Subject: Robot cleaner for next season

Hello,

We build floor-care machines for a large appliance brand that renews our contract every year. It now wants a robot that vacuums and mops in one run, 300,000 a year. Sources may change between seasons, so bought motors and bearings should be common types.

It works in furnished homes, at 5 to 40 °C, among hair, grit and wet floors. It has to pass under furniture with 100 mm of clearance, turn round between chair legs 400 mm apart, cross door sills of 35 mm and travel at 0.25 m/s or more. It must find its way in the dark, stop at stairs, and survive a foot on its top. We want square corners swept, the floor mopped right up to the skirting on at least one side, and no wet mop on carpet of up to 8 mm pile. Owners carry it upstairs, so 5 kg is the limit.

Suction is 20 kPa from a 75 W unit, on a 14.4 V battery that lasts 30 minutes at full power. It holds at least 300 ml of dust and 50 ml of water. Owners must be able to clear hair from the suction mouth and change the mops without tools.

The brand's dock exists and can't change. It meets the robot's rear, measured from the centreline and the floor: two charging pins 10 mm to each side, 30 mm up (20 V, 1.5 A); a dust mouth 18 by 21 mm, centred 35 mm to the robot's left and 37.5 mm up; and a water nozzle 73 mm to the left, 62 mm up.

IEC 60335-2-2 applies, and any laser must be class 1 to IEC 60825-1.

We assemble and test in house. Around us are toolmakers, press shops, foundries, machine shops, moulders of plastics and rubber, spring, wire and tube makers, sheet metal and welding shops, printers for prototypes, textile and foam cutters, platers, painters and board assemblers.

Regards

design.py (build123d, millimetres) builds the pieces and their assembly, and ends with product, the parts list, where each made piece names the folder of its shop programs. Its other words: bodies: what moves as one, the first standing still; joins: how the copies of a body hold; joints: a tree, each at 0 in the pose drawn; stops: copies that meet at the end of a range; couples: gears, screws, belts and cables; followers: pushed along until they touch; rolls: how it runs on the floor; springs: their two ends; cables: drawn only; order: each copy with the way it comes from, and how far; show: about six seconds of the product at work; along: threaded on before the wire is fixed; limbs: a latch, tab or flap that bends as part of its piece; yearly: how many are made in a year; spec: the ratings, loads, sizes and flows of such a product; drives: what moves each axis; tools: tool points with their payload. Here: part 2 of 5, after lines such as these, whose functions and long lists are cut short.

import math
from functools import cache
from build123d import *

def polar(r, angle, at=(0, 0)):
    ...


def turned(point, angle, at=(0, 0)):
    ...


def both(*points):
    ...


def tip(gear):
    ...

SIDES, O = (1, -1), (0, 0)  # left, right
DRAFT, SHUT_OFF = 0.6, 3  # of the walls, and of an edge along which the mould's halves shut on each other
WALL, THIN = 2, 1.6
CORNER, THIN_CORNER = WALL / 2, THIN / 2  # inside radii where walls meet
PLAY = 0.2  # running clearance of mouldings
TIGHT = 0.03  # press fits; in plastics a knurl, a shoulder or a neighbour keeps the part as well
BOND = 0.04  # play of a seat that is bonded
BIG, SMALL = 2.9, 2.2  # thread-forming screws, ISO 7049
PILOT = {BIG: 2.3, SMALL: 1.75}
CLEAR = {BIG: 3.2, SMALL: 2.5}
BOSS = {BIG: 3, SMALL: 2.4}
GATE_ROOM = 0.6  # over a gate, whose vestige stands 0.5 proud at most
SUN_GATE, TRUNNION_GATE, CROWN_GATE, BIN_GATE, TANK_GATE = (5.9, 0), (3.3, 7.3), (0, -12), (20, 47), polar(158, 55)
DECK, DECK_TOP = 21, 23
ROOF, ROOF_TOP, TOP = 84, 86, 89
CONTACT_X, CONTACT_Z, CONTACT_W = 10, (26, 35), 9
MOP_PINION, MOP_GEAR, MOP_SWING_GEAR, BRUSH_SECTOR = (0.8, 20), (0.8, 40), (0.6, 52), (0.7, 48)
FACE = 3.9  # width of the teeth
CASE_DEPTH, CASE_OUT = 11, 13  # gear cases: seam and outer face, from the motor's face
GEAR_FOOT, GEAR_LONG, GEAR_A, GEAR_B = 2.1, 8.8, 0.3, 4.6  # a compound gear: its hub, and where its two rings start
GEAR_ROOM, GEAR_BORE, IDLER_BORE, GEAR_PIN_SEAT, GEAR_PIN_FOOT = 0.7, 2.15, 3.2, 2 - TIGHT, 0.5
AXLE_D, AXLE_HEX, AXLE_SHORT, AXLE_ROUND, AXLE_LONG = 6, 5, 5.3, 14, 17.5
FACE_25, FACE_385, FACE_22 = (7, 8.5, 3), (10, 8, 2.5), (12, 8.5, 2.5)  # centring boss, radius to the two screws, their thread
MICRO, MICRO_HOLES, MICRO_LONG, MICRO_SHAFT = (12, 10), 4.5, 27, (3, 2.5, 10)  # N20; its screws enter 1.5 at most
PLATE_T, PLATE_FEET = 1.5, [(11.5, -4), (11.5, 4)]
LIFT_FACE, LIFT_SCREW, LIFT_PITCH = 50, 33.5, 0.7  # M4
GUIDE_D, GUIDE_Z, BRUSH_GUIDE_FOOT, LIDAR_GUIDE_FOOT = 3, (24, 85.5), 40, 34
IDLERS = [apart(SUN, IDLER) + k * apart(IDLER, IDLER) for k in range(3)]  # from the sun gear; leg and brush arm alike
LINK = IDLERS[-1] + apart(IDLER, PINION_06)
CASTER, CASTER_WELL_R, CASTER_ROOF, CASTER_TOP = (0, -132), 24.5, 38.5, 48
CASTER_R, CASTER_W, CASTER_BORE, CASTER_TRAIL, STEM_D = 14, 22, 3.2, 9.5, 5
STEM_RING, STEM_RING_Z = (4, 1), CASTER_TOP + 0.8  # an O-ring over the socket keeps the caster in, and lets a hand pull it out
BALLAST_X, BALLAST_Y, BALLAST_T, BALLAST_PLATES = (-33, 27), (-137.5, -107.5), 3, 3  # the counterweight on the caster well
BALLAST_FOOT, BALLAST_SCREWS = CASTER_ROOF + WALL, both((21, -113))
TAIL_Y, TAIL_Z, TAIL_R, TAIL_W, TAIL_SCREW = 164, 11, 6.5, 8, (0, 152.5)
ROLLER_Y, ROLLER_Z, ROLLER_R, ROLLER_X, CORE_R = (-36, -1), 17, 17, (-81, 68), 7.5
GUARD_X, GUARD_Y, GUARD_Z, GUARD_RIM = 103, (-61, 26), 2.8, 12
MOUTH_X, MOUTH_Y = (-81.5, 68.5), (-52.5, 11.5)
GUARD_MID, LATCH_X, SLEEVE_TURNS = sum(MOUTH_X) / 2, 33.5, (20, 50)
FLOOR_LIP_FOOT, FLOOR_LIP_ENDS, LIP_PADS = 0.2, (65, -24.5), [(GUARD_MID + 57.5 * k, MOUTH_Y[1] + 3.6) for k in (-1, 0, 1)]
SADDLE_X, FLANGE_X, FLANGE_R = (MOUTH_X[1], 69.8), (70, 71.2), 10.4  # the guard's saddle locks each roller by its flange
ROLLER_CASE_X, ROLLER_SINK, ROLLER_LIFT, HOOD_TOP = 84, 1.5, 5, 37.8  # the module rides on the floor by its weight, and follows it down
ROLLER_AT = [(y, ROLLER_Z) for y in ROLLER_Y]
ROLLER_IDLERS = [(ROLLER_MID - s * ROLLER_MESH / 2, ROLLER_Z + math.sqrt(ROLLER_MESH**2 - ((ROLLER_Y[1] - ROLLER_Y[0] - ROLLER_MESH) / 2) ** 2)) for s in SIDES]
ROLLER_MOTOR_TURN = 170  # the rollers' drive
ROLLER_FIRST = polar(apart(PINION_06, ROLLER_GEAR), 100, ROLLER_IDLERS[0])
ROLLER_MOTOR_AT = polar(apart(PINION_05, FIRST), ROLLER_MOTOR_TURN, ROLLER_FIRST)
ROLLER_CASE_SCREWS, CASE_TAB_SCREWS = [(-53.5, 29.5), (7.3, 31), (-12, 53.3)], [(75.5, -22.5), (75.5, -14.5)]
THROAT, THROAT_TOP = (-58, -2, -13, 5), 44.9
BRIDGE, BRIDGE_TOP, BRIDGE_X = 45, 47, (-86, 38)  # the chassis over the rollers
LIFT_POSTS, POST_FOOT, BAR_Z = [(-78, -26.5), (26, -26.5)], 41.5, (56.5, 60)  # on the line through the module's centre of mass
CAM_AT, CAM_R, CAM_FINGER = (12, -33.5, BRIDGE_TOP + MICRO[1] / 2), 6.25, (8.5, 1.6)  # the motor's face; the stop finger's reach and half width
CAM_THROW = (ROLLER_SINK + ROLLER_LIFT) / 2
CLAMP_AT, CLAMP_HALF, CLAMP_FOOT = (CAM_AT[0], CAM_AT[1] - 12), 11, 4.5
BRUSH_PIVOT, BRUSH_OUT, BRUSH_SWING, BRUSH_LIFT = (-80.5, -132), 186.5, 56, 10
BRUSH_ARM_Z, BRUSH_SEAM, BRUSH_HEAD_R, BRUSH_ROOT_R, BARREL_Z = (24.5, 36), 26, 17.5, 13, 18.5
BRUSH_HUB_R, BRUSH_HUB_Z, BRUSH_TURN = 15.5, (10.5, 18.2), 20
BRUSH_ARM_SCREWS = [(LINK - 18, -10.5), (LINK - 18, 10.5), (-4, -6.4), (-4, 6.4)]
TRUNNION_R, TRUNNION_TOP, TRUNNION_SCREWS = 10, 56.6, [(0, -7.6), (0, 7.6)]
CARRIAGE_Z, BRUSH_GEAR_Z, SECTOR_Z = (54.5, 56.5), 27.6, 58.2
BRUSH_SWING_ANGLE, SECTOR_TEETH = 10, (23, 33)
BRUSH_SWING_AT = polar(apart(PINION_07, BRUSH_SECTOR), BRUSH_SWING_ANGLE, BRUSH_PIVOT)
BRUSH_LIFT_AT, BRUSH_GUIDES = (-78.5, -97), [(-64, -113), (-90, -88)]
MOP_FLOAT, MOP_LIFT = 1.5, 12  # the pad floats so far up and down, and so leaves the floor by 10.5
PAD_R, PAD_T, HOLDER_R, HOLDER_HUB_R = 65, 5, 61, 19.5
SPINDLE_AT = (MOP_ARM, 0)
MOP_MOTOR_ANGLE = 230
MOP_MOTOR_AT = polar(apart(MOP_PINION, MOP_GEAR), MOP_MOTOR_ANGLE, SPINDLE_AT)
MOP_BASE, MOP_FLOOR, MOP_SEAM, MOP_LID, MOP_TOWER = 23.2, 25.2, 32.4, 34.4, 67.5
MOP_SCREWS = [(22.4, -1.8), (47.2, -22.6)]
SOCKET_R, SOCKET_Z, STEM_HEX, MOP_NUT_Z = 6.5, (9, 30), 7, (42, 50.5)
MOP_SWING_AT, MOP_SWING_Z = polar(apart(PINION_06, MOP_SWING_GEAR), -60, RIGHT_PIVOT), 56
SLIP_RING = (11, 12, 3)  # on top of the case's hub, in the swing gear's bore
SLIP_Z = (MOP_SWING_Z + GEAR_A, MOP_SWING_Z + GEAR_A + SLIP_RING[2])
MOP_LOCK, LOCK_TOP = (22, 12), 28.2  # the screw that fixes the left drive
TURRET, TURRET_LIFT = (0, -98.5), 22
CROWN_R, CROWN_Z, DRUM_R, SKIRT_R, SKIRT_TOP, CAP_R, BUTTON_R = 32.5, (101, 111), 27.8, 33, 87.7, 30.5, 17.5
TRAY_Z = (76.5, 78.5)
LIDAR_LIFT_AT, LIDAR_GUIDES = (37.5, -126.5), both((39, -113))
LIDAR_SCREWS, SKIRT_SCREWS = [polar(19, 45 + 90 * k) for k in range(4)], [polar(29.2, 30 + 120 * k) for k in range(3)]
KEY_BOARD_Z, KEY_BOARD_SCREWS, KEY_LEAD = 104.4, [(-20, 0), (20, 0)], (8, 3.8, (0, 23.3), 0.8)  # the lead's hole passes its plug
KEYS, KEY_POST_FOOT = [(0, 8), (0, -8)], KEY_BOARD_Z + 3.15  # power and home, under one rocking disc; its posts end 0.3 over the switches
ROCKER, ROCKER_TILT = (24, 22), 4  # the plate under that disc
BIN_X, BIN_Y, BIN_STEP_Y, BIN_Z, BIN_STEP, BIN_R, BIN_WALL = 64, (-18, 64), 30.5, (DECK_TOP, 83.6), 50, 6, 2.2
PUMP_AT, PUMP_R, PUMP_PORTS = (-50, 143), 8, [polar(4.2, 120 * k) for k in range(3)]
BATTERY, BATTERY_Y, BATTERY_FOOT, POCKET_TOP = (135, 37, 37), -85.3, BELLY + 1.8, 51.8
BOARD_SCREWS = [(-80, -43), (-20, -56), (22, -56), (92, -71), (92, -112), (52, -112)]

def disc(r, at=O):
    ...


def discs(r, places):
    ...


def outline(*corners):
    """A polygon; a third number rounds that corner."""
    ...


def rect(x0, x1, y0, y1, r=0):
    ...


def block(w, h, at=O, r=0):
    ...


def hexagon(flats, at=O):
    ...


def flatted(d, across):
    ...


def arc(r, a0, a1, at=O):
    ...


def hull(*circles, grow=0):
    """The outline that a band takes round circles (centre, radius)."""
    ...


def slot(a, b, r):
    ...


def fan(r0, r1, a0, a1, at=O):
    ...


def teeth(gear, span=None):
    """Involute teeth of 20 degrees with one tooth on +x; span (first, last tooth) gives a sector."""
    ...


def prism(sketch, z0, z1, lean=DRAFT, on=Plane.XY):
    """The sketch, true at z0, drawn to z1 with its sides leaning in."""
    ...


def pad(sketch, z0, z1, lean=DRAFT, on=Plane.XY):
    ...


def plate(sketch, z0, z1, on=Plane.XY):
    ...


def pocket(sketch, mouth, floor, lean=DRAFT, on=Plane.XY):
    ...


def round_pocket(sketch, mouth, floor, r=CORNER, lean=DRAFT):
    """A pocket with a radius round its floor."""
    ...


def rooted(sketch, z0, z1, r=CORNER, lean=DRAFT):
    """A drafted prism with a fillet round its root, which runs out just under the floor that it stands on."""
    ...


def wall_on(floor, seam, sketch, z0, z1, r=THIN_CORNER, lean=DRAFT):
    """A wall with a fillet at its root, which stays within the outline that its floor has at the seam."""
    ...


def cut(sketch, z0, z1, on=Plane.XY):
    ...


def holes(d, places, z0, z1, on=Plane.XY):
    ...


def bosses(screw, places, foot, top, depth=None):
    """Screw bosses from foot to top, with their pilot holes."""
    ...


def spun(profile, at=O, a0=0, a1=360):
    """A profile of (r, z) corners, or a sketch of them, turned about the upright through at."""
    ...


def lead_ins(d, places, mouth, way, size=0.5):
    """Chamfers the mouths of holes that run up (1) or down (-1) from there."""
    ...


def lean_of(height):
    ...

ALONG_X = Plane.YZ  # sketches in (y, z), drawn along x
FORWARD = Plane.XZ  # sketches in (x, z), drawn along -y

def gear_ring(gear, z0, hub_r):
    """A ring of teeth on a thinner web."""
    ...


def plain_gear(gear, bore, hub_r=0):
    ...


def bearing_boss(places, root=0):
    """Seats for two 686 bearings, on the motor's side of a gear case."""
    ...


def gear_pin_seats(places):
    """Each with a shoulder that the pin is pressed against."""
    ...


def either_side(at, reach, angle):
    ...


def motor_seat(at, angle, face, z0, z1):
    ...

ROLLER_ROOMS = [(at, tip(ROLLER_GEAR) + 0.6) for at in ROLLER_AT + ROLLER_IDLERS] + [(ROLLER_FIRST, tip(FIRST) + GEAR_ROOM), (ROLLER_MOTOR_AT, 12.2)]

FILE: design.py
HOOD_X, HOOD_RIM, CASE_TAB = (-101.2, ROLLER_CASE_X), (GUARD_RIM, GUARD_RIM + WALL), (HOOD_TOP + 2, HOOD_TOP + 4)
HOOD_RIM_Y = (-58.2, 22.2)
ROLLER_LONG, ROLLER_TWIST, FINS = ROLLER_X[1] - ROLLER_X[0], 150, 4


def tunnel(grow):
    """The section of the brush chamber, in (y, z)."""
    r, top = ROLLER_R + 1.5 + grow, HOOD_TOP - WALL + grow
    return outline((ROLLER_Y[0] - r - 0.6, GUARD_RIM - 1), (ROLLER_Y[1] + r + 0.6, GUARD_RIM - 1), (ROLLER_Y[1] + r, top, r - 0.5), (ROLLER_Y[0] - r, top, r - 0.5))


def hood_notches(r, x0, x1):
    return [prism(hull(((y, ROLLER_Z), r), ((y, 0), r + 0.6)), x0, x1, 0, ALONG_X) for y in ROLLER_Y]


def boss_notches():
    return hood_notches(8.8, HOOD_X[1] - 3, HOOD_X[1] + 1)


def round_ended(hollow):
    """A hollow that lies along x, with a radius round both its end faces."""
    ends = hollow.faces().sort_by(Axis.X)
    return hollow.solid().fillet(THIN_CORNER, [*ends[0].edges(), *ends[-1].edges()])


def make_roller_hood():
    """Brush chamber with its suction throat; it floats on two posts."""
    x0, x1 = HOOD_X
    outer = prism(tunnel(WALL), x0, x1, 0, ALONG_X) & prism(rect(x0 + 1.2, x1, -70, 40), GUARD_RIM, 45)
    inner = lambda a, b: round_ended(prism(tunnel(0), x0, x1, 0, ALONG_X) & prism(rect(a, b, -70, 40), GUARD_RIM - 1, 45))
    rim = outline((x0, HOOD_RIM_Y[0], 7), (x1, HOOD_RIM_Y[0]), (x1, HOOD_RIM_Y[1]), (x0, HOOD_RIM_Y[1], 7))
    with BuildPart() as hood:
        add(outer)
        plate(rim, *HOOD_RIM)
        add(rooted(rect(x0 + 1.25, x1 + 2, ROLLER_Y[0] - 21, ROLLER_Y[1] + 21), HOOD_RIM[1], HOOD_RIM[1] + 1, THIN_CORNER) & prism(rim, HOOD_RIM[0], HOOD_TOP))
        pad(rect(THROAT[0] - THIN, THROAT[1] + THIN, THROAT[2] - THIN, THROAT[3] + THIN, 4 + THIN), HOOD_TOP - 4, THROAT_TOP)
        add(inner(x0 + 3, ROLLER_X[1] + 0.8), mode=Mode.SUBTRACT)
        add(inner(ROLLER_X[1] + 2.4, x1 - THIN), mode=Mode.SUBTRACT)
        pocket(rect(*THROAT, 4), HOOD_TOP - 5, THROAT_TOP)
        add(hood_notches(FLANGE_R + 0.3, ROLLER_X[1], ROLLER_X[1] + 3) + boss_notches(), mode=Mode.SUBTRACT)  # for the rollers' flanges and the bearing bosses
        for places, top in ((LIFT_POSTS, POST_FOOT), (CASE_TAB_SCREWS, CASE_TAB[0])):
            pad(discs(BOSS[BIG], places), HOOD_TOP - 1, top)
            pad(discs(BOSS[BIG] - 0.4, places), HOOD_TOP - 1, HOOD_TOP - 4.3)
            holes(PILOT[BIG], places, HOOD_TOP - 5, top)
    return hood.part


def roller_case_outline():
    return hull(*ROLLER_ROOMS, grow=THIN + 0.1) + [disc(BOSS[SMALL] + 0.5, at) for at in ROLLER_CASE_SCREWS]


def make_roller_case():
    """Gear case at the rollers' left end, in (y, z) with its z along x; a tab lies on the hood."""
    tab_y = [y for _, y in CASE_TAB_SCREWS]
    with BuildPart() as case:
        pad(roller_case_outline(), 0, WALL, 1)
        wall_on(roller_case_outline(), 0, hull(*ROLLER_ROOMS, grow=THIN) - hull(*ROLLER_ROOMS), WALL, CASE_DEPTH, lean=1)
        bosses(SMALL, ROLLER_CASE_SCREWS, WALL, CASE_DEPTH, 7)
        bearing_boss(ROLLER_AT)
        pad(rect(min(tab_y) - 3.5, max(tab_y) + 3.5, CASE_TAB[0] - 0.08, CASE_TAB[1] + 0.08), 0, -12.5)
        motor_seat(ROLLER_MOTOR_AT, ROLLER_MOTOR_TURN, FACE_385, 0, WALL)
        gear_pin_seats([*ROLLER_IDLERS, ROLLER_FIRST])
        add(case_tab_pins(), mode=Mode.SUBTRACT)
    return case.part


def case_tab_pins():
    return prism(discs(CLEAR[BIG] / 2, [(y, x - ROLLER_CASE_X) for x, y in CASE_TAB_SCREWS]), 0.5 - CASE_TAB[0], -110, 0, FORWARD)


ROLLER_PLATE_HOLES = [*((2.15, at) for at in (*ROLLER_IDLERS, ROLLER_FIRST)), *((CLEAR[SMALL], at) for at in ROLLER_CASE_SCREWS)]


def roller_plate_outline():
    return hull(*ROLLER_ROOMS, *((at, THIN) for at in ROLLER_CASE_SCREWS), grow=THIN + 0.1)


def make_roller_case_plate():
    with BuildPart() as sheet:
        plate(roller_plate_outline(), 0, CASE_OUT - CASE_DEPTH)
        for d, at in ROLLER_PLATE_HOLES:
            holes(d, [at], 0, CASE_OUT)
    return sheet.part


def core_r(z):
    return CORE_R + 0.7 - z * math.tan(math.radians(DRAFT)) * 0.9


def make_roller_core():
    """A tube that tapers to its free tip. The sleeve starts on z = 0; before it lie a neck and the flange, with the hexagon socket that bottoms on the shaft."""
    (neck, end), socket = (ROLLER_X[1] - x for x in FLANGE_X), AXLE_LONG - (ROLLER_CASE_X + WALL - AXLE_ROUND - ROLLER_X[1])
    with BuildPart() as core:
        add(spun([(0, end), (FLANGE_R, end), (FLANGE_R, neck), (core_r(0), neck), (core_r(0), 0), (core_r(ROLLER_LONG), ROLLER_LONG), (core_r(ROLLER_LONG) - 1.3, ROLLER_LONG), (3.9, socket + WALL), (0, socket + WALL)]))
        pocket(hexagon(AXLE_HEX + 0.36), end, socket)
        plate(Sketch() + [Rot(0, 0, 120 * k) * rect(-0.6, 0.6, (AXLE_HEX - TIGHT) / 2, 3.2) for k in range(3)], end, socket)  # three straight ribs hold the shaft along its whole length
        pocket(hexagon(AXLE_HEX + 0.8), end, end + 0.8, 30)  # lead-in
        pocket(disc(core_r(0) - 1.5) - disc(4.4), end, socket)
    return core.part


def twisted(section, z0, z1, hand):
    """The section, screwed along the roller."""
    start = Rot(0, 0, hand * ROLLER_TWIST * z0 / ROLLER_LONG) * section.face()
    return Solid.extrude_linear_with_rotation(Pos(0, 0, z0) * start, (0, 0, z0), (0, 0, z1 - z0), hand * ROLLER_TWIST * (z1 - z0) / ROLLER_LONG)


def finned(hand):
    """A rubber sleeve with helical fins."""
    r, edges = CORE_R + 1.9, []
    for k in range(FINS):
        a = 360 / FINS * k
        corners = [polar(r, a - 6), turned((ROLLER_R, -0.45), a), turned((ROLLER_R, 0.45), a), polar(r, a + 6)]
        edges += [Edge.make_line(p, q) for p, q in zip(corners, corners[1:])] + [arc(r, a + 6, a + 360 / FINS - 6)]
    with BuildPart() as sleeve:
        add(twisted(Sketch([Face(Wire(edges))]), 0, ROLLER_LONG, hand))
        add(spun([(0, 0), (core_r(0), 0), (core_r(ROLLER_LONG), ROLLER_LONG), (0, ROLLER_LONG)]), mode=Mode.SUBTRACT)
        add(spun([(ROLLER_R + 1, ROLLER_LONG - 16), (ROLLER_R + 1, ROLLER_LONG + 1), (ROLLER_R - 3, ROLLER_LONG + 1)]), mode=Mode.SUBTRACT)  # hair slides off the tapered tip
    return sleeve.part


def make_front_sleeve():
    return finned(1)


def make_rear_sleeve():
    return finned(-1)


def make_bristle_row():
    """A row of nylon tufts between two fins of the rear roller."""
    with BuildPart() as row:
        add(twisted(outline((CORE_R + 1.93, -0.7), (ROLLER_R - 0.05, -1.3), (ROLLER_R - 0.05, 1.3), (CORE_R + 1.93, 0.7)), 3, ROLLER_LONG - 3, -1))
    return row.part


def guard_tray(g):
    """The guard's outside as a solid, or with g a surface that far inside it."""
    y0, y1 = GUARD_Y
    side = outline((y0 + g, GUARD_RIM + 2 * g), (y0 + g + 0.1, 8.5 + 0.7 * g), (y0 + 6.5 + 0.4 * g, GUARD_Z + g), (y1 - 8 - 0.4 * g, GUARD_Z + g), (y1 - g - 0.1, 7.5 + 0.7 * g), (y1 - g, GUARD_RIM + 2 * g))
    return prism(side, -110, 110, 0, ALONG_X) & prism(rect(g - GUARD_X, GUARD_X - g, y0 + g - 0.3, y1 - g + 0.3, 10 - g), GUARD_RIM + 2 * g, 0)


CATCH_Z, BARB, COLLAR_T = HOOD_RIM[1] + 0.05, 0.7, 1.8
COLLAR_Y = (ROLLER_Y[0] - ROLLER_R - 2, ROLLER_Y[1] + ROLLER_R + 2)  # its inside, under the hood's rim
LATCHES = [(s, way) for s in SIDES for way in (-1, 1)]  # left or right; a hook at the front or a thumb latch at the rear
LATCH_HALF, LATCH_T, LATCH_FOOT = {-1: 10, 1: 17}, {-1: 1.6, 1: 2}, {-1: 8, 1: 4.5}


def by_latch(latch, start, end, inner, outer):
    """A rectangle at a latch: along the guard from the latch's middle toward its end, and outward from the hood's rim."""
    s, way = latch
    return rect(*sorted(GUARD_MID + s * (LATCH_X + d) for d in (start, end)), *sorted(HOOD_RIM_Y[way > 0] + way * d for d in (inner, outer)))


def latch_window(latch, g=0):
    """Outside the collar, so that no air passes it; the mould forms the latch through it, which puts the thumb piece behind its recess"""
    way = latch[1]
    inner = abs(COLLAR_Y[way > 0]) + COLLAR_T - 0.3 - abs(HOOD_RIM_Y[way > 0])
    return prism(by_latch(latch, -LATCH_HALF[way] - g, LATCH_HALF[way] + g, inner - g, 6), 0, GUARD_RIM)


def by_barb(latch, half, inner, outer):
    return by_latch(latch, -4.5 - half, -4.5 + half, inner, outer)


def thumb_recess(s, g):
    """A ramp in the sole ahead of a thumb latch, or with g the wall over it."""
    x, (y0, y1), half = GUARD_MID + s * LATCH_X, (MOUTH_Y[1] + 2.6, COLLAR_Y[1] + COLLAR_T + 0.2 - g / 4), LATCH_HALF[1] + g
    ramp = outline((y0 - g, GUARD_Z), (y1, GUARD_Z), (y1, GUARD_Z + 3.4 + g), (y0 - g, GUARD_Z + 0.01 + 0.6 * g))
    return prism(ramp, x - half, x + half, 0, ALONG_X)


def lip_pads(g):
    return Sketch() + [block(13 + 2 * g, 5 + 2 * g, at, 1 + g) for at in LIP_PADS]


def make_roller_guard():
    """Sole plate round the suction mouth. Its collar seals on the hood's rim, and its saddle locks the rollers.
    Two thumb latches hold it at the rear; once they are pulled back, the ramps of the front hooks let it go."""
    (y0, y1), floor, (c0, c1) = GUARD_Y, GUARD_Z + 1.7, COLLAR_Y
    mouth = outline((MOUTH_X[0] + 8.5, MOUTH_Y[0], 4), (MOUTH_X[1] - 0.3, MOUTH_Y[0], 1.5), (MOUTH_X[1] - 0.3, MOUTH_Y[1], 3), (MOUTH_X[0], MOUTH_Y[1], 4), (MOUTH_X[0], MOUTH_Y[0] + 14, 12))
    fingers = [outline((x - 4.5, MOUTH_Y[0] - 1), (x + 4.5, MOUTH_Y[0] - 1), (x + 3, MOUTH_Y[0] + 4.2, 1), (x - 3, MOUTH_Y[0] + 4.2, 1)) for x in (-44, -16, 12, 40)]
    collar = rect(-GUARD_X, SADDLE_X[1] + 0.1, c0 - COLLAR_T, c1 + COLLAR_T) - rect(-GUARD_X - 1, SADDLE_X[0] - 0.1, c0, c1)
    cheeks = [by_latch(latch, d - 1, d + 1, -2.6 if latch[1] > 0 else -1.7, 4) for latch in LATCHES for d in (LATCH_HALF[latch[1]] + 0.7, -LATCH_HALF[latch[1]] - 0.7)]
    ribs = [block(1.2, 10, (GUARD_MID + s * x, y1 - 3)) for s in SIDES for x in (59.5, 68.5, 77.5)]
    band = Sketch() + [rect(*sorted(GUARD_MID + s * x for x in (53, 86)), y1 - 6.6, y1 - 0.8) for s in SIDES] - ribs
    hollow = guard_tray(1.7).solid()
    with BuildPart() as guard:
        add(guard_tray(0))
        add(hollow.fillet(THIN_CORNER, [edge for edge in hollow.edges() if edge.center().Z < GUARD_RIM - 1 and abs(edge.center().X) > GUARD_X - 3]), mode=Mode.SUBTRACT)
        add(prism(collar + cheeks, GUARD_Z, GUARD_RIM) & guard_tray(0.6))
        add(rooted(rect(SADDLE_X[0] + 0.8, SADDLE_X[1] + 0.05, c0, c1), floor, floor + 1, THIN_CORNER) & guard_tray(0.6))
        holes(2 * core_r(0) + 0.8, ROLLER_AT, SADDLE_X[0] - 1, SADDLE_X[1] + 1, ALONG_X)
        cut(mouth - fingers, 0, floor + 1)
        cut(rect(ROLLER_CASE_X - 0.4, ROLLER_CASE_X + CASE_OUT + 0.4, ROLLER_Y[0] - 5, ROLLER_Y[1] + 5, 1), floor - 0.35, floor)  # room for the gear case
        for s in SIDES:
            add(thumb_recess(s, 1.7) & guard_tray(0.6))
            add(thumb_recess(s, 0), mode=Mode.SUBTRACT)
        for latch in LATCHES:  # each is a leaf along the guard, with a barb near its free end
            (s, way), t = latch, LATCH_T[latch[1]]
            hook = [(0.25, GUARD_RIM), (0.25 + t, GUARD_RIM), (1.5, CATCH_Z + 3), (0.4, CATCH_Z + 3), (-BARB, CATCH_Z + 1), (-BARB, CATCH_Z + 0.6 * (way < 0)), (0.05, CATCH_Z), (0.25, CATCH_Z)]
            x = GUARD_MID + s * LATCH_X
            add(latch_window(latch), mode=Mode.SUBTRACT)
            pad(by_latch(latch, -11.5 if way > 0 else -8, LATCH_HALF[way] + 0.5, 0.25, 0.25 + t), GUARD_RIM, LATCH_FOOT[way])
            add(prism(outline(*((HOOD_RIM_Y[way > 0] + way * d, z) for d, z in hook)), x - 10, x + 10, 0, ALONG_X) & prism(by_barb(latch, 3.4, -2, 4), GUARD_RIM, 20))
            if way > 0:
                plate(by_latch(latch, -11.3, 7, 0.35, 0.15 + t), GUARD_Z + 0.4, LATCH_FOOT[way])  # thumb piece
        cut(lip_pads(0.05), GUARD_Z, GUARD_Z + 0.4)
        add(prism(band + rect(-64, 90.2, y0 + 3.6, y0 + 4.6), 0, 9, 0) - guard_tray(0.35), mode=Mode.SUBTRACT)  # ribbed rear slope, and the front seam
        cut(rect(89.2, 90.2, y0 + 7, y1 - 8.5), GUARD_Z, GUARD_Z + 0.3)  # seam of the end cap
        for k in range(3):
            cut(slot((70.5, -21.5 + 2.6 * k), (100, -25.5 + 2.6 * k), 0.5), GUARD_Z, GUARD_Z + 0.3)
        cut(rect(70.5, 83, -12.5, 9, 2) - slot((74.8, -4.5), (74.8, 1), 1.8), GUARD_Z, GUARD_Z + 0.35)  # thumb rest
    return guard.part


def make_floor_lip():
    """A soft blade behind the mouth and round its right end: it stops grit that the rollers fling, and leaves the air a way in at the front and the left end only."""
    (x1, y0), corner = FLOOR_LIP_ENDS, lambda g: rect(MOUTH_X[0] - g, 100, -60, MOUTH_Y[1] + g, 4 + g)
    with BuildPart() as lip:
        pad((corner(1.9) - corner(0.1)) & rect(-100, x1, y0, 30), GUARD_Z, FLOOR_LIP_FOOT, 8)
        plate(lip_pads(0), GUARD_Z - 0.6, GUARD_Z + 0.4)
        holes(1, [(x + 1.7 * (i - 3), y + 1.6 * j - 0.2) for x, y in LIP_PADS for i in range(7) for j in range(2)], GUARD_Z - 0.6, GUARD_Z - 0.25)
    return lip.part


def make_lift_bar():
    """Joins the hood's two posts and rides on the cam."""
    with BuildPart() as bar:
        plate(slot(*LIFT_POSTS, 4), *BAR_Z)
        pad(rect(LIFT_POSTS[0][0] + 5, LIFT_POSTS[1][0] - 5, LIFT_POSTS[0][1] - 1, LIFT_POSTS[0][1] + 1), BAR_Z[1], BAR_Z[1] + 3.5)
        holes(CLEAR[BIG], LIFT_POSTS, *BAR_Z)
    return bar.part


def make_lift_cam():
    """An eccentric; its finger meets a stop at each dead centre."""
    reach, half = CAM_FINGER
    with BuildPart() as cam:
        pad(disc(CAM_R, (-CAM_THROW, 0)), 1.8, 6.8)
        plate(disc(2.5) + rect(-half, half, -reach, 0, 0.6), 0, 1.8)
        pocket(disc(2.3, (-CAM_THROW - 2.3, 0)), 6.8, 3.3)
        cut(flatted(MICRO_SHAFT[0] - TIGHT, MICRO_SHAFT[1] - TIGHT), 0, 6.8)
        holes(MICRO_SHAFT[0] + 0.1, [O], 0, 1.2)  # lead-in; the shaft's flat starts behind it
    return cam.part


def clamp_width():
    return prism(block(8, 40), CLAMP_FOOT, MICRO[1] + THIN, SHUT_OFF)


def clamp_hollow():
    return prism(block(12, MICRO[0] + 0.15), CLAMP_FOOT, MICRO[1])


def make_motor_clamp():
    """Holds an N20 gear motor that lies on the chassis."""
    w, h, half = MICRO[0] / 2, MICRO[1], CLAMP_HALF
    with BuildPart() as clamp:
        add(prism(block(12, 2 * w + 3.6), CLAMP_FOOT, h + THIN) & clamp_width())
        plate(slot((0, -half), (0, half), 3.8), CLAMP_FOOT, CLAMP_FOOT + THIN)
        add(clamp_hollow(), mode=Mode.SUBTRACT)
        holes(CLEAR[BIG], [(0, -half), (0, half)], CLAMP_FOOT, h)
    return clamp.part


def make_suction_seal():
    """A grommet in the bridge: its lower lip wipes the hood's throat, and the bin stands on its upper one."""
    around = lambda g: rect(THROAT[0] - g, THROAT[1] + g, THROAT[2] - g, THROAT[3] + g, 4 + g)
    ring = lambda outer, inner: around(THIN + outer) - around(THIN + inner)
    with BuildPart() as seal:
        plate(ring(1.9, -0.35), BRIDGE - 2.2, BRIDGE - 1.55)
        plate(ring(1.9, 0.4), BRIDGE - 1.55, BRIDGE)
        plate(ring(1.3, 0.4), BRIDGE, BRIDGE_TOP)
        plate(ring(2.9, 0.4), BRIDGE_TOP, BRIDGE_TOP + 1.4)
        plate(ring(1.9, 1.1), BRIDGE_TOP + 1.4, BIN_STEP + 0.4)
    return seal.part


# Side brush; the arm's own frame has its pivot at the origin and the brush on x

BRUSH_HEAD = (LINK, 0)
BRUSH_STUDS = [(LINK - r, 0) for r in IDLERS]
BRUSH_ROOMS = [(O, BRUSH_ROOT_R), (BRUSH_HEAD, BRUSH_HEAD_R)]
BRUSH_CEILING, BRUSH_COLLAR = BRUSH_ARM_Z[1] - THIN, BRUSH_GEAR_Z - 1.3

def make_brush_arm():
    """Upper shell of the arm; the spin motor stands in its trunnion."""
    top = BRUSH_ARM_Z[1]
    with BuildPart() as arm:
        pad(hull(*BRUSH_ROOMS), BRUSH_SEAM, top, 3)
        chamfer(arm.faces().sort_by(Axis.Z)[-1].edges(), 1)
        round_pocket(hull(*BRUSH_ROOMS, grow=-1.9), BRUSH_SEAM, BRUSH_CEILING, THIN_CORNER, 3)
        cut(disc(10.6, BRUSH_HEAD) - disc(9.6, BRUSH_HEAD), top, top - 0.3)
        pad(disc(TRUNNION_R), top, TRUNNION_TOP)
        pocket(block(MICRO[0] + 0.8, MICRO[1] + 0.8, r=0.8), TRUNNION_TOP, top)
        pocket(discs(PILOT[SMALL] / 2 + 0.05, TRUNNION_SCREWS), TRUNNION_TOP, TRUNNION_TOP - 10)
        plate(discs(1.5, BRUSH_STUDS), BRUSH_CEILING, BRUSH_GEAR_Z - 0.1)
        plate(discs(0.97, BRUSH_STUDS[::2]), BRUSH_GEAR_Z, BRUSH_SEAM + 0.2)  # dowels for the cover
        plate(discs(2.4, BRUSH_STUDS), BRUSH_CEILING, BRUSH_GEAR_Z + FACE + 2 * GEAR_A + 0.1)
        plate(disc(4, BRUSH_HEAD) - disc(2.1, BRUSH_HEAD), BRUSH_CEILING, BRUSH_GEAR_Z + FACE + 2 * GEAR_A + 0.1)
        bosses(SMALL, BRUSH_ARM_SCREWS, BRUSH_CEILING, BRUSH_SEAM + THIN, 6)
        holes(4.2, [O], BRUSH_CEILING, top)
        holes(1.8, [(-MICRO_HOLES, 0), (MICRO_HOLES, 0)], BRUSH_CEILING, top)
    return arm.part


def make_brush_arm_cover():
    """Lower shell, with the barrel and the spindle's bush."""
    low, step = BRUSH_ARM_Z[0], BRUSH_SEAM + THIN
    with BuildPart() as cover:
        plate(hull(*BRUSH_ROOMS), low, BRUSH_SEAM)
        pad(disc(BRUSH_HEAD_R, BRUSH_HEAD), low, BARREL_Z, 2)
        round_pocket(disc(BRUSH_HEAD_R - 1.8, BRUSH_HEAD) - disc(5, BRUSH_HEAD), BRUSH_SEAM, BARREL_Z + THIN, THIN_CORNER, 2)
        plate(disc(5, BRUSH_HEAD), BRUSH_SEAM - 1, BRUSH_COLLAR - 0.1)
        plate(discs(2.6, BRUSH_STUDS) - discs(1, BRUSH_STUDS), BRUSH_SEAM, BRUSH_GEAR_Z - 0.1)
        pad(disc(2.75, BRUSH_STUDS[0]) & disc(BRUSH_HEAD_R - 1, BRUSH_HEAD), BARREL_Z + 1, BRUSH_SEAM)
        pad(discs(3.4, BRUSH_ARM_SCREWS), low + 0.5, step)
        holes(4.5, BRUSH_ARM_SCREWS, low, step - 1.3)
        holes(CLEAR[SMALL], BRUSH_ARM_SCREWS, low, step)
        holes(4, [O], BRUSH_SEAM, BRUSH_SEAM - 0.4)
        pocket(disc(3.35, BRUSH_HEAD), BRUSH_COLLAR, BARREL_Z)
        pocket(discs(0.55, [polar(BRUSH_HEAD_R, 30 + 5 * k, BRUSH_HEAD) for k in range(16)]), BARREL_Z, low - 1.5)  # the ribbed band that meets the skirting
    return cover.part


SPINDLE_Z = (BRUSH_HUB_Z[0] + 3.4, BRUSH_HUB_Z[1], BRUSH_GEAR_Z, BRUSH_GEAR_Z + FACE + 2 * GEAR_A)


def make_brush_spindle():
    low, collar, shoulder, top = SPINDLE_Z
    with BuildPart() as spindle:
        pad(disc(3.2), BRUSH_COLLAR, collar)
        pad(disc(4.3), shoulder, BRUSH_COLLAR)  # hangs on the cover's bush
        plate(hexagon(AXLE_HEX), low, collar)
        plate(hexagon(AXLE_HEX + 0.06 + 2 * TIGHT), shoulder, top)
        plate(disc(2), top, BRUSH_CEILING - GATE_ROOM)
        pocket(disc(PILOT[SMALL] / 2 + 0.05), low, low + 10)
        pocket(disc(0.9), BRUSH_CEILING, low + 11.5)
    return spindle.part


BRUSH_ROOT, BRUSH_SWEEP = (13.9, 0), -50  # where a tuft leaves the hub, and how far it trails
SOFT_ARM = [(0.4, 0, 13, 3, 3.4), (4.6, 0, 8, 4.2, 3.6), (12, 0, 5.8, 5.4, 3.6), (20, 0, 5, 6, 3.2)]  # distance along, bend aside, height, width, thickness
TUFT = [(11, 0, 5.9, 3, 1.6), (20, 0, 5, 4.2, 1.8), (35, 0.1, 3.5, 7.5, 2), (49, 0.4, 2.1, 12, 1.6), (63.5, 0.6, 0.7, 18, 1.2)]


def across_tuft(d, aside, z):
    return Plane((*turned((d, aside), BRUSH_SWEEP, BRUSH_ROOT), z), x_dir=(*polar(1, BRUSH_SWEEP + 90), 0), z_dir=(*polar(1, BRUSH_SWEEP), 0))


def tuft(stations):
    return Solid.make_loft([across_tuft(d, aside, z) * block(w, t).face().outer_wire() for d, aside, z, w, t in stations])


def make_brush_hub():
    """Hub with three soft arms, moulded round the tufts' roots."""
    low, top = BRUSH_HUB_Z
    with BuildPart() as hub:
        add(spun([(0, low), (BRUSH_HUB_R - 0.3, low, 4), (BRUSH_HUB_R, top), (BRUSH_HUB_R - 2.6, top), (BRUSH_HUB_R - 2.9, low + 2.2, 2), (5.5, low + 2.2), (5.3, top), (0, top)]))
        for k in range(3):
            add(Rot(0, 0, 120 * k) * tuft(SOFT_ARM))
        add(three_tufts(), mode=Mode.SUBTRACT)
        cut(hexagon(AXLE_HEX), SPINDLE_Z[0], top)
        holes(5.6, [O], low, SPINDLE_Z[0] - 1.4)
        holes(CLEAR[SMALL], [O], low, top)
    return hub.part


@cache
def make_tuft():
    with BuildPart() as bristles:
        add(tuft(TUFT))
    return bristles.part


def three_tufts():
    return Part([Rot(0, 0, 120 * k) * make_tuft().solid() for k in range(3)])


def make_brush_sector():
    """Screwed on the trunnion: it keeps the arm in the carriage and takes the swing pinion."""
    with BuildPart() as sector:
        pad(disc(TRUNNION_R + 1.8), SECTOR_Z + GEAR_A, TRUNNION_TOP)
        plate(teeth(BRUSH_SECTOR, SECTOR_TEETH) - disc(TRUNNION_R + 0.4) + (disc(TRUNNION_R + 1.8) - disc(TRUNNION_R + 0.4)), SECTOR_Z + GEAR_A, SECTOR_Z + GEAR_A + FACE)
        cut(block(MICRO[0] + 0.8, MICRO[1] + 0.8, r=0.8), TRUNNION_TOP, SECTOR_Z + 5)
        holes(CLEAR[SMALL], TRUNNION_SCREWS, TRUNNION_TOP, SECTOR_Z + 5)
        holes(3.2, [TRUNNION_GATE], TRUNNION_TOP, TRUNNION_TOP + GATE_ROOM)
    return sector.part


BRUSH_NUT_Z = (CARRIAGE_Z[0], CARRIAGE_Z[0] + 6)


def make_brush_carriage():
    """Runs on two rods, and on the lead screw in a tapped boss. The sector's ends meet a lug at each end of the swing, with its pinion in full mesh."""
    (low, top), (first, last) = CARRIAGE_Z, (k * 360 / BRUSH_SECTOR[1] for k in SECTOR_TEETH)
    out, stowed = BRUSH_OUT + last + 2.55, BRUSH_OUT - BRUSH_SWING + first - 2.55
    lugs = fan(TRUNNION_R + 2.4, 15.8, out, out + 15, BRUSH_PIVOT) + fan(TRUNNION_R + 2.4, 15.8, stowed - 15, stowed, BRUSH_PIVOT)
    with BuildPart() as carriage:
        plate(hull((BRUSH_PIVOT, 13), (polar(12, stowed - 7, BRUSH_PIVOT), 4.5), (BRUSH_SWING_AT, 7.5), (BRUSH_LIFT_AT, 6.5), *((at, 4) for at in BRUSH_GUIDES)), low, top)
        plate(hull((BRUSH_PIVOT, 10), (BRUSH_LIFT_AT, 5)) - disc(TRUNNION_R + 2.2, BRUSH_PIVOT), top, top + 1.2)
        pad(lugs, top, SECTOR_Z + FACE)
        pad(disc(TRUNNION_R + 2.2, BRUSH_PIVOT), low, BRUSH_ARM_Z[1] + 0.2)
        pad(slot(BRUSH_PIVOT, BRUSH_GUIDES[0], 0.9), low, low - 10)
        pocket(disc(TRUNNION_R + 0.13, BRUSH_PIVOT), BRUSH_ARM_Z[1], top)
        pad(discs(3.3, BRUSH_GUIDES), top, BRUSH_GUIDE_FOOT)
        pocket(discs(GUIDE_D / 2 + 0.08 + lean_of(top - BRUSH_GUIDE_FOOT), BRUSH_GUIDES), top, BRUSH_GUIDE_FOOT)
        pad(disc(4.5, BRUSH_LIFT_AT), *BRUSH_NUT_Z)
        holes(4, [BRUSH_LIFT_AT], *BRUSH_NUT_Z)
        holes(4.2, [BRUSH_SWING_AT], low, top)
        holes(1.8, either_side(BRUSH_SWING_AT, MICRO_HOLES, BRUSH_SWING_ANGLE), low, top)
        holes(3.6, either_side(BRUSH_SWING_AT, MICRO_HOLES, BRUSH_SWING_ANGLE), low + PLATE_T, top)
    return carriage.part


# Mop drives

MOP_ROOMS = [(SPINDLE_AT, tip(MOP_GEAR) + GEAR_ROOM), (MOP_MOTOR_AT, 11.8)]
MOP_HUB_R, MOP_GEAR_Z, MOP_NUT = 9.3, MOP_FLOOR + 0.1, 13
DRAG_Z = DECK + 2.4


def mop_outline():
    return hull(*MOP_ROOMS, grow=1.8) + [disc(BOSS[SMALL] + 0.5, at) for at in MOP_SCREWS]


def make_mop_case():
    """Its tall hub keeps the pad level on the chassis' post."""
    floor = mop_outline() + hull((O, 7), ((24, -4), 9), (MOP_LOCK, 4.8))
    with BuildPart() as case:
        pad(floor, MOP_BASE, MOP_FLOOR, 1)
        wall_on(floor, MOP_BASE, hull(*MOP_ROOMS, grow=1.7) - hull(*MOP_ROOMS), MOP_FLOOR, MOP_SEAM, lean=1)
        add(rooted(disc(6.4), MOP_FLOOR, SLIP_Z[0], CORNER / 2))
        pad(disc(SLIP_RING[0] / 2 + TIGHT), *SLIP_Z)
        pad(rect(5, 22.5, -0.9, 0.9) + slot(O, polar(14, -33), 0.9) + slot(O, MOP_LOCK, 0.9), MOP_FLOOR, LOCK_TOP + 1)
        add(prism(outline((5, MOP_FLOOR), (17, MOP_FLOOR), (17, MOP_SEAM), (6, 48), (5, 48)), -2, 2, 0, FORWARD) & prism(rect(4, 20, -1, 1), MOP_FLOOR, 50))
        pad(disc(SOCKET_R + 3.2, SPINDLE_AT), MOP_BASE, DECK)
        bosses(SMALL, MOP_SCREWS, MOP_FLOOR, MOP_SEAM, 7)
        pocket(disc(4.45), MOP_BASE, SLIP_Z[1])
        lead_ins(8.9, [O], MOP_BASE, 1)
        holes(2 * SOCKET_R + PLAY, [SPINDLE_AT], DECK, MOP_FLOOR)
        holes(2 * SOCKET_R + 2.5, [SPINDLE_AT], DRAG_Z - 0.9, MOP_FLOOR)  # the O-ring seals the socket and drags on it
        pad(disc(4.7, MOP_LOCK), MOP_FLOOR, LOCK_TOP + THIN)
        pocket(disc(BOSS[BIG] + 0.25, MOP_LOCK), MOP_BASE, LOCK_TOP)
        holes(CLEAR[BIG], [MOP_LOCK], LOCK_TOP, MOP_SEAM)
    return case.part


def make_mop_swing_gear():
    """A whole gear, so that it stays in mesh however far a knock makes it slip."""
    return plain_gear(MOP_SWING_GEAR, disc(SLIP_RING[1] / 2 - TIGHT))


def make_mop_case_cover():
    with BuildPart() as cover:
        plate(mop_outline(), MOP_SEAM, MOP_LID)
        spigots = [fan(r - 1.2, r, way - half, way + half, at) for (at, r), way, half in zip(MOP_ROOMS, (MOP_MOTOR_ANGLE - 180, MOP_MOTOR_ANGLE), (70, 45))]
        pad(Sketch() + spigots, MOP_SEAM, MOP_SEAM - 1.2, 5)  # they enter the case
        add(rooted(disc(MOP_HUB_R + 1.95, SPINDLE_AT), MOP_LID, MOP_TOWER, THIN_CORNER))
        round_pocket(disc(MOP_HUB_R + 0.08, SPINDLE_AT), MOP_SEAM, MOP_TOWER - THIN, THIN_CORNER)
        motor_seat(MOP_MOTOR_AT, MOP_MOTOR_ANGLE, FACE_25, MOP_SEAM, MOP_LID)
        holes(CLEAR[SMALL], MOP_SCREWS, MOP_SEAM, MOP_LID)
    return cover.part


def make_mop_gear():
    """Its hub runs in the cover's tower, and is moulded round the lead screw's nut; its origin is on the nut's top."""
    face = MOP_GEAR_Z + GEAR_A + FACE
    with BuildPart() as gear, Locations((0, 0, -MOP_NUT_Z[1])):
        gear_ring(MOP_GEAR, MOP_GEAR_Z + GEAR_A, 11)
        plate(disc(10.6), MOP_GEAR_Z, MOP_GEAR_Z + GEAR_A)
        pad(disc(10.4), face, MOP_SEAM - 0.1, 2)
        pad(disc(MOP_HUB_R - 0.03), MOP_SEAM - 0.1, MOP_NUT_Z[1])
        pocket(disc(SOCKET_R + 0.8), MOP_GEAR_Z, MOP_NUT_Z[0])
        holes(10, [O], *MOP_NUT_Z)
        add(make_mop_nut(), mode=Mode.SUBTRACT)
    return gear.part


@cache
def make_mop_nut():
    """A rounded hexagon with a waist that the plastic fills."""
    with BuildPart() as nut:
        plate(disc(MOP_NUT / 2 + 0.6) & hexagon(MOP_NUT) - disc(4), *MOP_NUT_Z)
        cut(disc(MOP_NUT) - disc(5.5), MOP_NUT_Z[0] + 3, MOP_NUT_Z[1] - 3)
    return nut.part


LEAD_FOOT, PLUNGER_LONG = SOCKET_Z[0] + 14, 10


def make_mop_lead_screw():
    """Tr8 x 8, four starts, with a flat and an M4 hole below, and an M3 hole on top."""
    with BuildPart() as screw:
        plate(flatted(8, 7), LEAD_FOOT, SOCKET_Z[1])
        plate(disc(4), SOCKET_Z[1], MOP_NUT_Z[1])
        holes(3, [O], MOP_NUT_Z[1], MOP_NUT_Z[1] - 7)
        holes(4, [O], LEAD_FOOT, LEAD_FOOT + PLUNGER_LONG)
    return screw.part


SOCKET_WEB, MOP_MAGNET = LEAD_FOOT - THIN, (5, 3)
PLUNGER_HEAD, PLUNGER_FOOT = 1.5, 0.8
STEM_TOP = SOCKET_WEB - PLUNGER_HEAD - MOP_FLOAT - PLUNGER_FOOT  # where the magnet meets the plunger


def make_plunger_body():
    """Screws the socket to the lead screw."""
    with BuildPart() as body:
        plate(disc(3) - [block(2, 1, (s * 3, 0)) for s in SIDES], -PLUNGER_HEAD, 0)
        plate(disc(2), 0, PLUNGER_LONG)
        holes(2.1, [O], -PLUNGER_HEAD, 0)
        holes(2.9, [O], 0, PLUNGER_LONG - 1)
    return body.part


def make_plunger_pin():
    tip = STEM_TOP - SOCKET_WEB
    with BuildPart() as pin:
        plate(disc(2.25), tip, tip + PLUNGER_FOOT)
        plate(disc(1), tip, MOP_FLOAT)
        plate(disc(1.4), MOP_FLOAT, MOP_FLOAT + 1)
    return pin.part


def make_mop_socket():
    low, top = SOCKET_Z
    with BuildPart() as socket:
        pad(disc(SOCKET_R), top, low)
        pocket(hexagon(STEM_HEX + 0.4), low, SOCKET_WEB)
        holes(4.3, [O], SOCKET_WEB, LEAD_FOOT)
        pocket(flatted(8.25, 7.25), top, LEAD_FOOT)
    return socket.part


def make_mop_holder():
    """A ribbed disc with a water trough; a magnet in its stem hangs on the plunger, and the stem slides in the socket."""
    top = PAD_T + 2.2
    with BuildPart() as holder:
        add(spun([(0, 5.2), (3.4, 5.2), (7.5, 1.5), (HOLDER_HUB_R, 1.5, 1), (HOLDER_HUB_R + 0.2, PAD_T), (HOLDER_R, PAD_T), (HOLDER_R - 0.05, top + 1.4), (HOLDER_R - 1.4, top + 1.4), (HOLDER_R - 1.6, top),
                  (HOLDER_HUB_R - 1.5, top), (HOLDER_HUB_R - 1.7, 3.1), (8.2, 3.1), (4.6, 6.8), (0, 6.8)]))
        cut(disc(HOLDER_HUB_R - 1.2) - disc(HOLDER_HUB_R - 3), 1.5, 1.8)
        pad(hexagon(STEM_HEX + 0.15), 6.5, STEM_TOP - 0.2)
        holes(MOP_MAGNET[0] + BOND, [O], STEM_TOP, STEM_TOP - MOP_MAGNET[1])
        pocket(disc(1.8), STEM_TOP, 7)
        for k in range(6):
            pad(Rot(0, 0, 60 * k) * rect(HOLDER_HUB_R - 1, HOLDER_R - 1, -0.55, 0.55), top - 0.3, top + 1.1)
        holes(5, [polar(r, 30 + 60 * k) for r in (32, 47) for k in range(6)], PAD_T, top)
    return holder.part


def make_mop_pad():
    """Microfibre, as thick as the floor squeezes it; its loops stand 1.5 higher when free"""
    with BuildPart() as cloth:
        plate(disc(PAD_R) - disc(HOLDER_HUB_R + 1), 0, PAD_T)
    return cloth.part


# Lidar turret, as raised; its own frame is on the turret's axis

local = lambda at: (at[0] - TURRET[0], at[1] - TURRET[1])
LIDAR_HEAD_Z = TRAY_Z[1] + 9.7
TRAY_BORE, TRAY_BUSH = GUIDE_D + 0.1, (LIDAR_GUIDE_FOOT + TURRET_LIFT, TRAY_Z[1])


def make_lidar_tray():
    """Two springs hold it up under the slider. A hand on the turret sinks it onto the chassis, and no load reaches the lift's screw."""
    (low, top), foot = TRAY_Z, TRAY_BUSH[0]
    guides, screw = [local(at) for at in LIDAR_GUIDES], local(LIDAR_LIFT_AT)
    with BuildPart() as tray:
        plate(disc(SKIRT_R) + hull((guides[0], 4.8), (screw, 5.5), (O, 18)) + hull((guides[1], 4.8), (O, 16)), low, top)
        pad(discs(3.3, guides), low, foot)
        holes(TRAY_BORE, guides[:1], *TRAY_BUSH)  # keeps the scan level within 0.25 degrees
        pocket(disc(GUIDE_D / 2 + 0.2 + lean_of(top - foot), guides[1]), top, foot)  # only keeps the tray from turning, so that the two can't jam
        lead_ins(TRAY_BORE, guides[:1], foot, 1, 0.4)
        holes(5, [screw], low, top)
        holes(2.3, LIDAR_SCREWS, low, top)
        holes(CLEAR[SMALL], SKIRT_SCREWS, low, top)
        cut(slot((0, 24), (8, 24), 3.2), low, top)  # leads
    return tray.part


SLIDER_Z = (TRAY_Z[1], ROOF - GATE_ROOM)


def make_lift_slider():
    """The nut of the turret's lead screw; it bears on the tray round the screw and draws it down, and an eye on the nearest rod keeps it from turning."""
    low, top = SLIDER_Z
    with BuildPart() as slider:
        plate(hull((LIDAR_LIFT_AT, 4.6), (LIDAR_GUIDES[0], 3.4)), low + 0.4, low + 2.5)
        plate(disc(4.4, LIDAR_LIFT_AT), low, low + 0.4)
        pad(disc(4.4, LIDAR_LIFT_AT) + disc(3.2, LIDAR_GUIDES[0]), low + 2.5, top)
        holes(4, [LIDAR_LIFT_AT], low, top)
        holes(GUIDE_D + 0.3, LIDAR_GUIDES[:1], low, top)
    return slider.part


def make_lidar_base():
    with BuildPart() as base:
        plate(block(38, 38, r=7), TRAY_Z[1], LIDAR_HEAD_Z - 0.3)
        holes(2, LIDAR_SCREWS, TRAY_Z[1], TRAY_Z[1] + 5)
        holes(10.1, [O], TRAY_Z[1] + 3, LIDAR_HEAD_Z)
        cut(block(8, 4, (5, 18)), TRAY_Z[1] + 2, TRAY_Z[1] + 6)  # socket
    return base.part


def make_lidar_head():
    with BuildPart() as head:
        add(spun([(0, TRAY_Z[1] + 3.05), (5, TRAY_Z[1] + 3.05), (5, LIDAR_HEAD_Z), (21, LIDAR_HEAD_Z), (20.5, LIDAR_HEAD_Z + 10, 1.5), (0, LIDAR_HEAD_Z + 10)]))
        holes(7, [(-5, LIDAR_HEAD_Z + 5), (5, LIDAR_HEAD_Z + 5)], 17, 25, FORWARD)  # sender and receiver
    return head.part


def make_turret_window():
    """Infrared-clear drum over the scanner; its skirt closes the lid's hole."""
    low, top = TRAY_Z[1], CROWN_Z[0]
    with BuildPart() as window:
        add(spun([(0, top), (DRUM_R - 0.1, top), (DRUM_R + 0.1, SKIRT_TOP, THIN_CORNER), (SKIRT_R - 0.12, SKIRT_TOP, 0.6), (SKIRT_R, low), (SKIRT_R - 1.7, low), (SKIRT_R - 1.82, SKIRT_TOP - 1.8, THIN_CORNER),
                  (DRUM_R - 1.6, SKIRT_TOP - 1.8), (DRUM_R - 1.85, top - 1.8, THIN_CORNER), (0, top - 1.8)]))
        pad(discs(BOSS[SMALL] + 0.2, SKIRT_SCREWS), SKIRT_TOP - 1, low, 1.5)
        pocket(discs(PILOT[SMALL] / 2 + 0.05, SKIRT_SCREWS), low, low + 7, 1)
        bosses(SMALL, KEY_BOARD_SCREWS, top, KEY_BOARD_Z, KEY_BOARD_Z - top + 2)  # they locate the crown, and the key board clamps it
        cut(block(*KEY_LEAD), top - 2, top)
        holes(4, [CROWN_GATE], top, top - GATE_ROOM)
    return window.part


def make_crown():
    low, top = CROWN_Z[0], CROWN_Z[1] - 2.2
    with BuildPart() as crown:
        pad(disc(CROWN_R), top, low)
        round_pocket(disc(CROWN_R - 1.8), top, low + THIN)
        pad(discs(4, KEY_BOARD_SCREWS), low + THIN, KEY_BOARD_Z)
        holes(2 * BOSS[SMALL] + 0.3, KEY_BOARD_SCREWS, low, KEY_BOARD_Z)
        cut(block(*KEY_LEAD), low, low + THIN)
    return crown.part


def make_key_board():
    with BuildPart() as board:
        plate(disc(26.5) - block(10, 12, (0, 26), 2), 0, 0.8)
        holes(CLEAR[SMALL], KEY_BOARD_SCREWS, 0, 1)
    return board.part


MICROPHONES = [polar(27, 90 + 120 * k) for k in range(3)]
CAP_T = 0.5


def make_light_ring():
    """Its middle carries the key, and rocks on two torsion bars onto either switch."""
    low, top = CROWN_Z[1] - 2.2, CROWN_Z[1]
    with BuildPart() as ring:
        with Locations(TURRET):
            add(spun([(0, low + 0.3), (CROWN_R - 3.2, low + 0.3), (CROWN_R - 3.2, low - 1.2), (CROWN_R - 1.9, low - 1.2), (CROWN_R - 1.9, low), (CROWN_R, low), (CROWN_R, top, 0.9), (CAP_R + 0.1, top), (CAP_R + 0.1, top - CAP_T), (0, top - CAP_T)]))
            cut(disc(BUTTON_R + 0.25) - block(*ROCKER, r=3) - block(2 * CAP_R, 1.4), low, top)
            cut(disc(BUTTON_R + 0.25) - block(ROCKER[0], 2 * CAP_R), top - CAP_T - 0.2, top)  # the bars twist clear of the key
            plate(discs(1.2, KEYS), KEY_POST_FOOT, low + 0.3)
            holes(1.2, MICROPHONES, low, top)
    return ring.part


def make_turret_cap():
    with BuildPart() as cap:
        plate(disc(CAP_R) - disc(BUTTON_R + 0.25), 0, CAP_T)
        holes(1.2, MICROPHONES, 0, CAP_T)
    return cap.part


def make_touch_key():
    """One disc for both keys: a press on its rear half works the power switch, on its front half the home switch."""
    with BuildPart() as key:
        plate(disc(BUTTON_R), 0, CAP_T)
    return key.part


# Caster and tail roller

FORK_R, FORK_ROOF = CASTER_WELL_R - 0.8, 2 * CASTER_R + 1


def fork_pin():
    axis = CASTER_TRAIL, CASTER_R
    return prism(disc(1.5 - TIGHT, axis), -CASTER_W / 2 - 3, 50, 0, ALONG_X) + prism(disc(2.5, axis), CASTER_W / 2 + 3.4, 50, 0, ALONG_X)


def make_caster_fork():
    """A cup with a slot for the wheel, which trails its stem."""
    cup = lambda g: spun([(0, 7 + g), (FORK_R - 0.3 - g, 7 + g, 11 - g), (FORK_R - g, FORK_ROOF + WALL + g), (0, FORK_ROOF + WALL + g)])
    bay = lambda g: rect(-CASTER_W / 2 - 0.5 - g, CASTER_W / 2 + 0.5 + g, CASTER_TRAIL - CASTER_R - 1 - g, 30, 2 + g)
    with BuildPart() as fork:
        add(cup(0))
        add(cup(1.8) - prism(bay(2.3), 5, FORK_ROOF + WALL), mode=Mode.SUBTRACT)
        pad(disc(6), FORK_ROOF + WALL, CASTER_ROOF - PLAY)
        pocket(bay(0.1), 5, FORK_ROOF)
        holes(STEM_D - 2 * TIGHT, [O], FORK_ROOF, CASTER_ROOF)
        add(fork_pin(), mode=Mode.SUBTRACT)
    return fork.part


def make_caster_wheel():
    """Barrel tread with two rows of grooves."""
    half = CASTER_W / 2
    with BuildPart() as wheel:
        with BuildSketch() as section:
            with BuildLine():
                ThreePointArc((CASTER_R - 3, half), (CASTER_R, 0), (CASTER_R - 3, -half))
                Polyline((CASTER_R - 3, -half), (CASTER_R - 4.4, -half), (CASTER_R - 4.6, -1), (3.7, -1), (3.4, -half - 0.2), (CASTER_BORE / 2, -half - 0.2),
                         (CASTER_BORE / 2, half + 0.2), (3.4, half + 0.2), (3.7, 1), (CASTER_R - 4.6, 1), (CASTER_R - 4.4, half), (CASTER_R - 3, half))
            make_face()
        add(spun(section.sketch))
        grooves = Sketch([(Rot(0, 0, 12 * k) * rect(CASTER_R - 0.7, CASTER_R + 1, -0.5, 0.5)).face() for k in range(30)])
        for s in SIDES:
            cut(grooves, s * 1.2, s * 7)
    return wheel.part


STEM_PROFILE = [(0, FORK_ROOF + 0.2), (STEM_D / 2 - 0.3, FORK_ROOF + 0.2), (STEM_D / 2, FORK_ROOF + 0.8), (STEM_D / 2, STEM_RING_Z + 2), (STEM_D / 2 - 0.6, STEM_RING_Z + 2.8), (0, STEM_RING_Z + 2.8)]
STEM_GROOVE = (STEM_RING_Z - 0.7, STEM_RING_Z + 0.7)


def make_caster_stem():
    with BuildPart() as stem:
        add(spun(STEM_PROFILE))
        cut(disc(STEM_D) - disc(STEM_RING[0] / 2), *STEM_GROOVE)
    return stem.part


def make_ballast_plate():
    """A stack of these keeps the caster on the floor with a full tank and bin and raised mops; the stem's socket locates it by its notch"""
    (x0, x1), (y0, y1), half, end = BALLAST_X, BALLAST_Y, STEM_D, CASTER[1] + STEM_D
    with BuildPart() as sheet:
        plate(outline((x0, y0, 3), (-half, y0, 2), (-half, end, 3), (half, end, 3), (half, y0, 2), (x1, y0, 3), (x1, y1, 3), (x0, y1, 3)), 0, BALLAST_T)
        holes(CLEAR[BIG], BALLAST_SCREWS, 0, BALLAST_T)
    return sheet.part


def tail_pin():
    return prism(disc(1 - TIGHT / 3, (TAIL_Y, TAIL_Z)), -20, 50, 0, ALONG_X)


def make_tail_fairing():
    low, rear = TAIL_Z - 3, 170.8
    plan = lambda g: outline((-7.5 + g, 137 + g, 6 - g), (7.5 - g, 137 + g, 6 - g), (19 - 1.3 * g, rear - g), (-19 + 1.3 * g, rear - g))
    form = lambda g: prism(plan(g), DECK, low + g, 14) & prism(outline((130, DECK), (137 + 1.6 * g, DECK), (152 + 0.5 * g, low + g, 8), (180, low + g), (180, DECK)), -30, 30, 0, ALONG_X)
    bay = lambda g: block(TAIL_W + 0.9 + 2 * g, 2 * TAIL_R + 8, (0, TAIL_Y + 3.4 - g), 1)
    hollow = form(1.7).solid()
    with BuildPart() as fairing:
        add(form(0))
        add(hollow.fillet(THIN_CORNER, [edge for edge in hollow.edges() if edge.center().Z < DECK - 0.1]) - prism(bay(2.2), low, DECK) - prism(disc(4.6, TAIL_SCREW), low, DECK), mode=Mode.SUBTRACT)
        pocket(bay(0), low - 1, DECK - WALL)
        pocket(disc(3, TAIL_SCREW), low - 1, DECK - WALL)
        holes(CLEAR[BIG], [TAIL_SCREW], low, DECK)
        add(tail_pin(), mode=Mode.SUBTRACT)
    return fairing.part


def make_tail_roller():
    half = TAIL_W / 2
    with BuildPart() as roller:
        add(spun([(GEAR_BORE / 2, -half), (2.5, -half), (2.7, -1), (TAIL_R - 2.3, -1), (TAIL_R - 2.1, -half), (TAIL_R - 1, -half), (TAIL_R, 0, 9), (TAIL_R - 1, half), (TAIL_R - 2.1, half), (TAIL_R - 2.3, 1), (2.7, 1), (2.5, half), (GEAR_BORE / 2, half)]))
    return roller.part


# Chassis and covers

BAY = (-BIN_X - 0.7, BIN_X + 0.7, BIN_Y[0] - 0.7, BIN_Y[1] + 0.7)
POCKET = (-BATTERY[0] / 2 - 1, BATTERY[0] / 2 + 1, BATTERY_Y - BATTERY[1] / 2 - 1, BATTERY_Y + BATTERY[1] / 2 + 1)
MOTOR_PLATES = [(LIDAR_LIFT_AT, 0, LIFT_FACE), (BRUSH_LIFT_AT, 90, LIFT_FACE), (MOP_SWING_AT, -90, LIFT_FACE)]  # axis, the way its feet lie, height
EYE_SCREWS, EYE_FOOT = both((22.5, -148)), 41
PUMP_SCREWS = [(PUMP_AT[0], PUMP_AT[1] + s * (PUMP_R + 5)) for s in SIDES]
CONTACT_SCREWS = both((CONTACT_X, 161))
PIVOT_TOP = SLIP_Z[1] + 0.1
BIN_RIBS, INNER_WALL_TOP = (-45, 45), 76  # walls and ribs
WALLS = [((68.5, -65), (99, -65)), ((-68.5, -65), (-98, -65)), ((66.5, 28.6), (86, 28.6)), ((69, -105), (108, -105)), ((78, -66), (78, -125))]
PLATE_POSTS = [[turned(p, turn, at) for p in PLATE_FEET] for at, turn, _ in MOTOR_PLATES]
WEBS = [  # between posts, and from a post to the wall beside it: ends and top
    (*PLATE_POSTS[0], LIFT_FACE - 0.5), (*PLATE_POSTS[1], LIFT_FACE - 0.5), (BRUSH_GUIDES[1], PLATE_POSTS[1][1], BRUSH_GUIDE_FOOT - 0.5), (*PLATE_POSTS[2], LIFT_FACE - 0.5),
    (BOARD_SCREWS[3], (BOARD_SCREWS[3][0], -65.2), BRIDGE - 1.5), (BOARD_SCREWS[4], (BOARD_SCREWS[4][0], -105.2), BRIDGE - 1.5), (BOARD_SCREWS[5], (BOARD_SCREWS[5][0], POCKET[2] - 1.3), POCKET_TOP - 0.5)]
RIBS = [((70, -88), (130, -88)), ((108, -59), (108, -114)), ((-26, 70), (-26, 130)), ((-6, 68), (-6, 150)), ((14, 70), (14, 138))]


def bin_front(z):
    return BIN_Y[0] + lean_of(BIN_Z[1] - z)


def grown(box, g, r):
    return rect(box[0] - g, box[1] + g, box[2] - g, box[3] + g, r + g)


def curved_slot(r, a0, a1, half, at):
    return fan(r - half, r + half, a0, a1, at) + disc(half - 0.01, polar(r, a0, at)) + disc(half - 0.01, polar(r, a1, at))


def brush_way(half):
    return curved_slot(LINK, BRUSH_OUT - BRUSH_SWING, BRUSH_OUT, half, BRUSH_PIVOT)
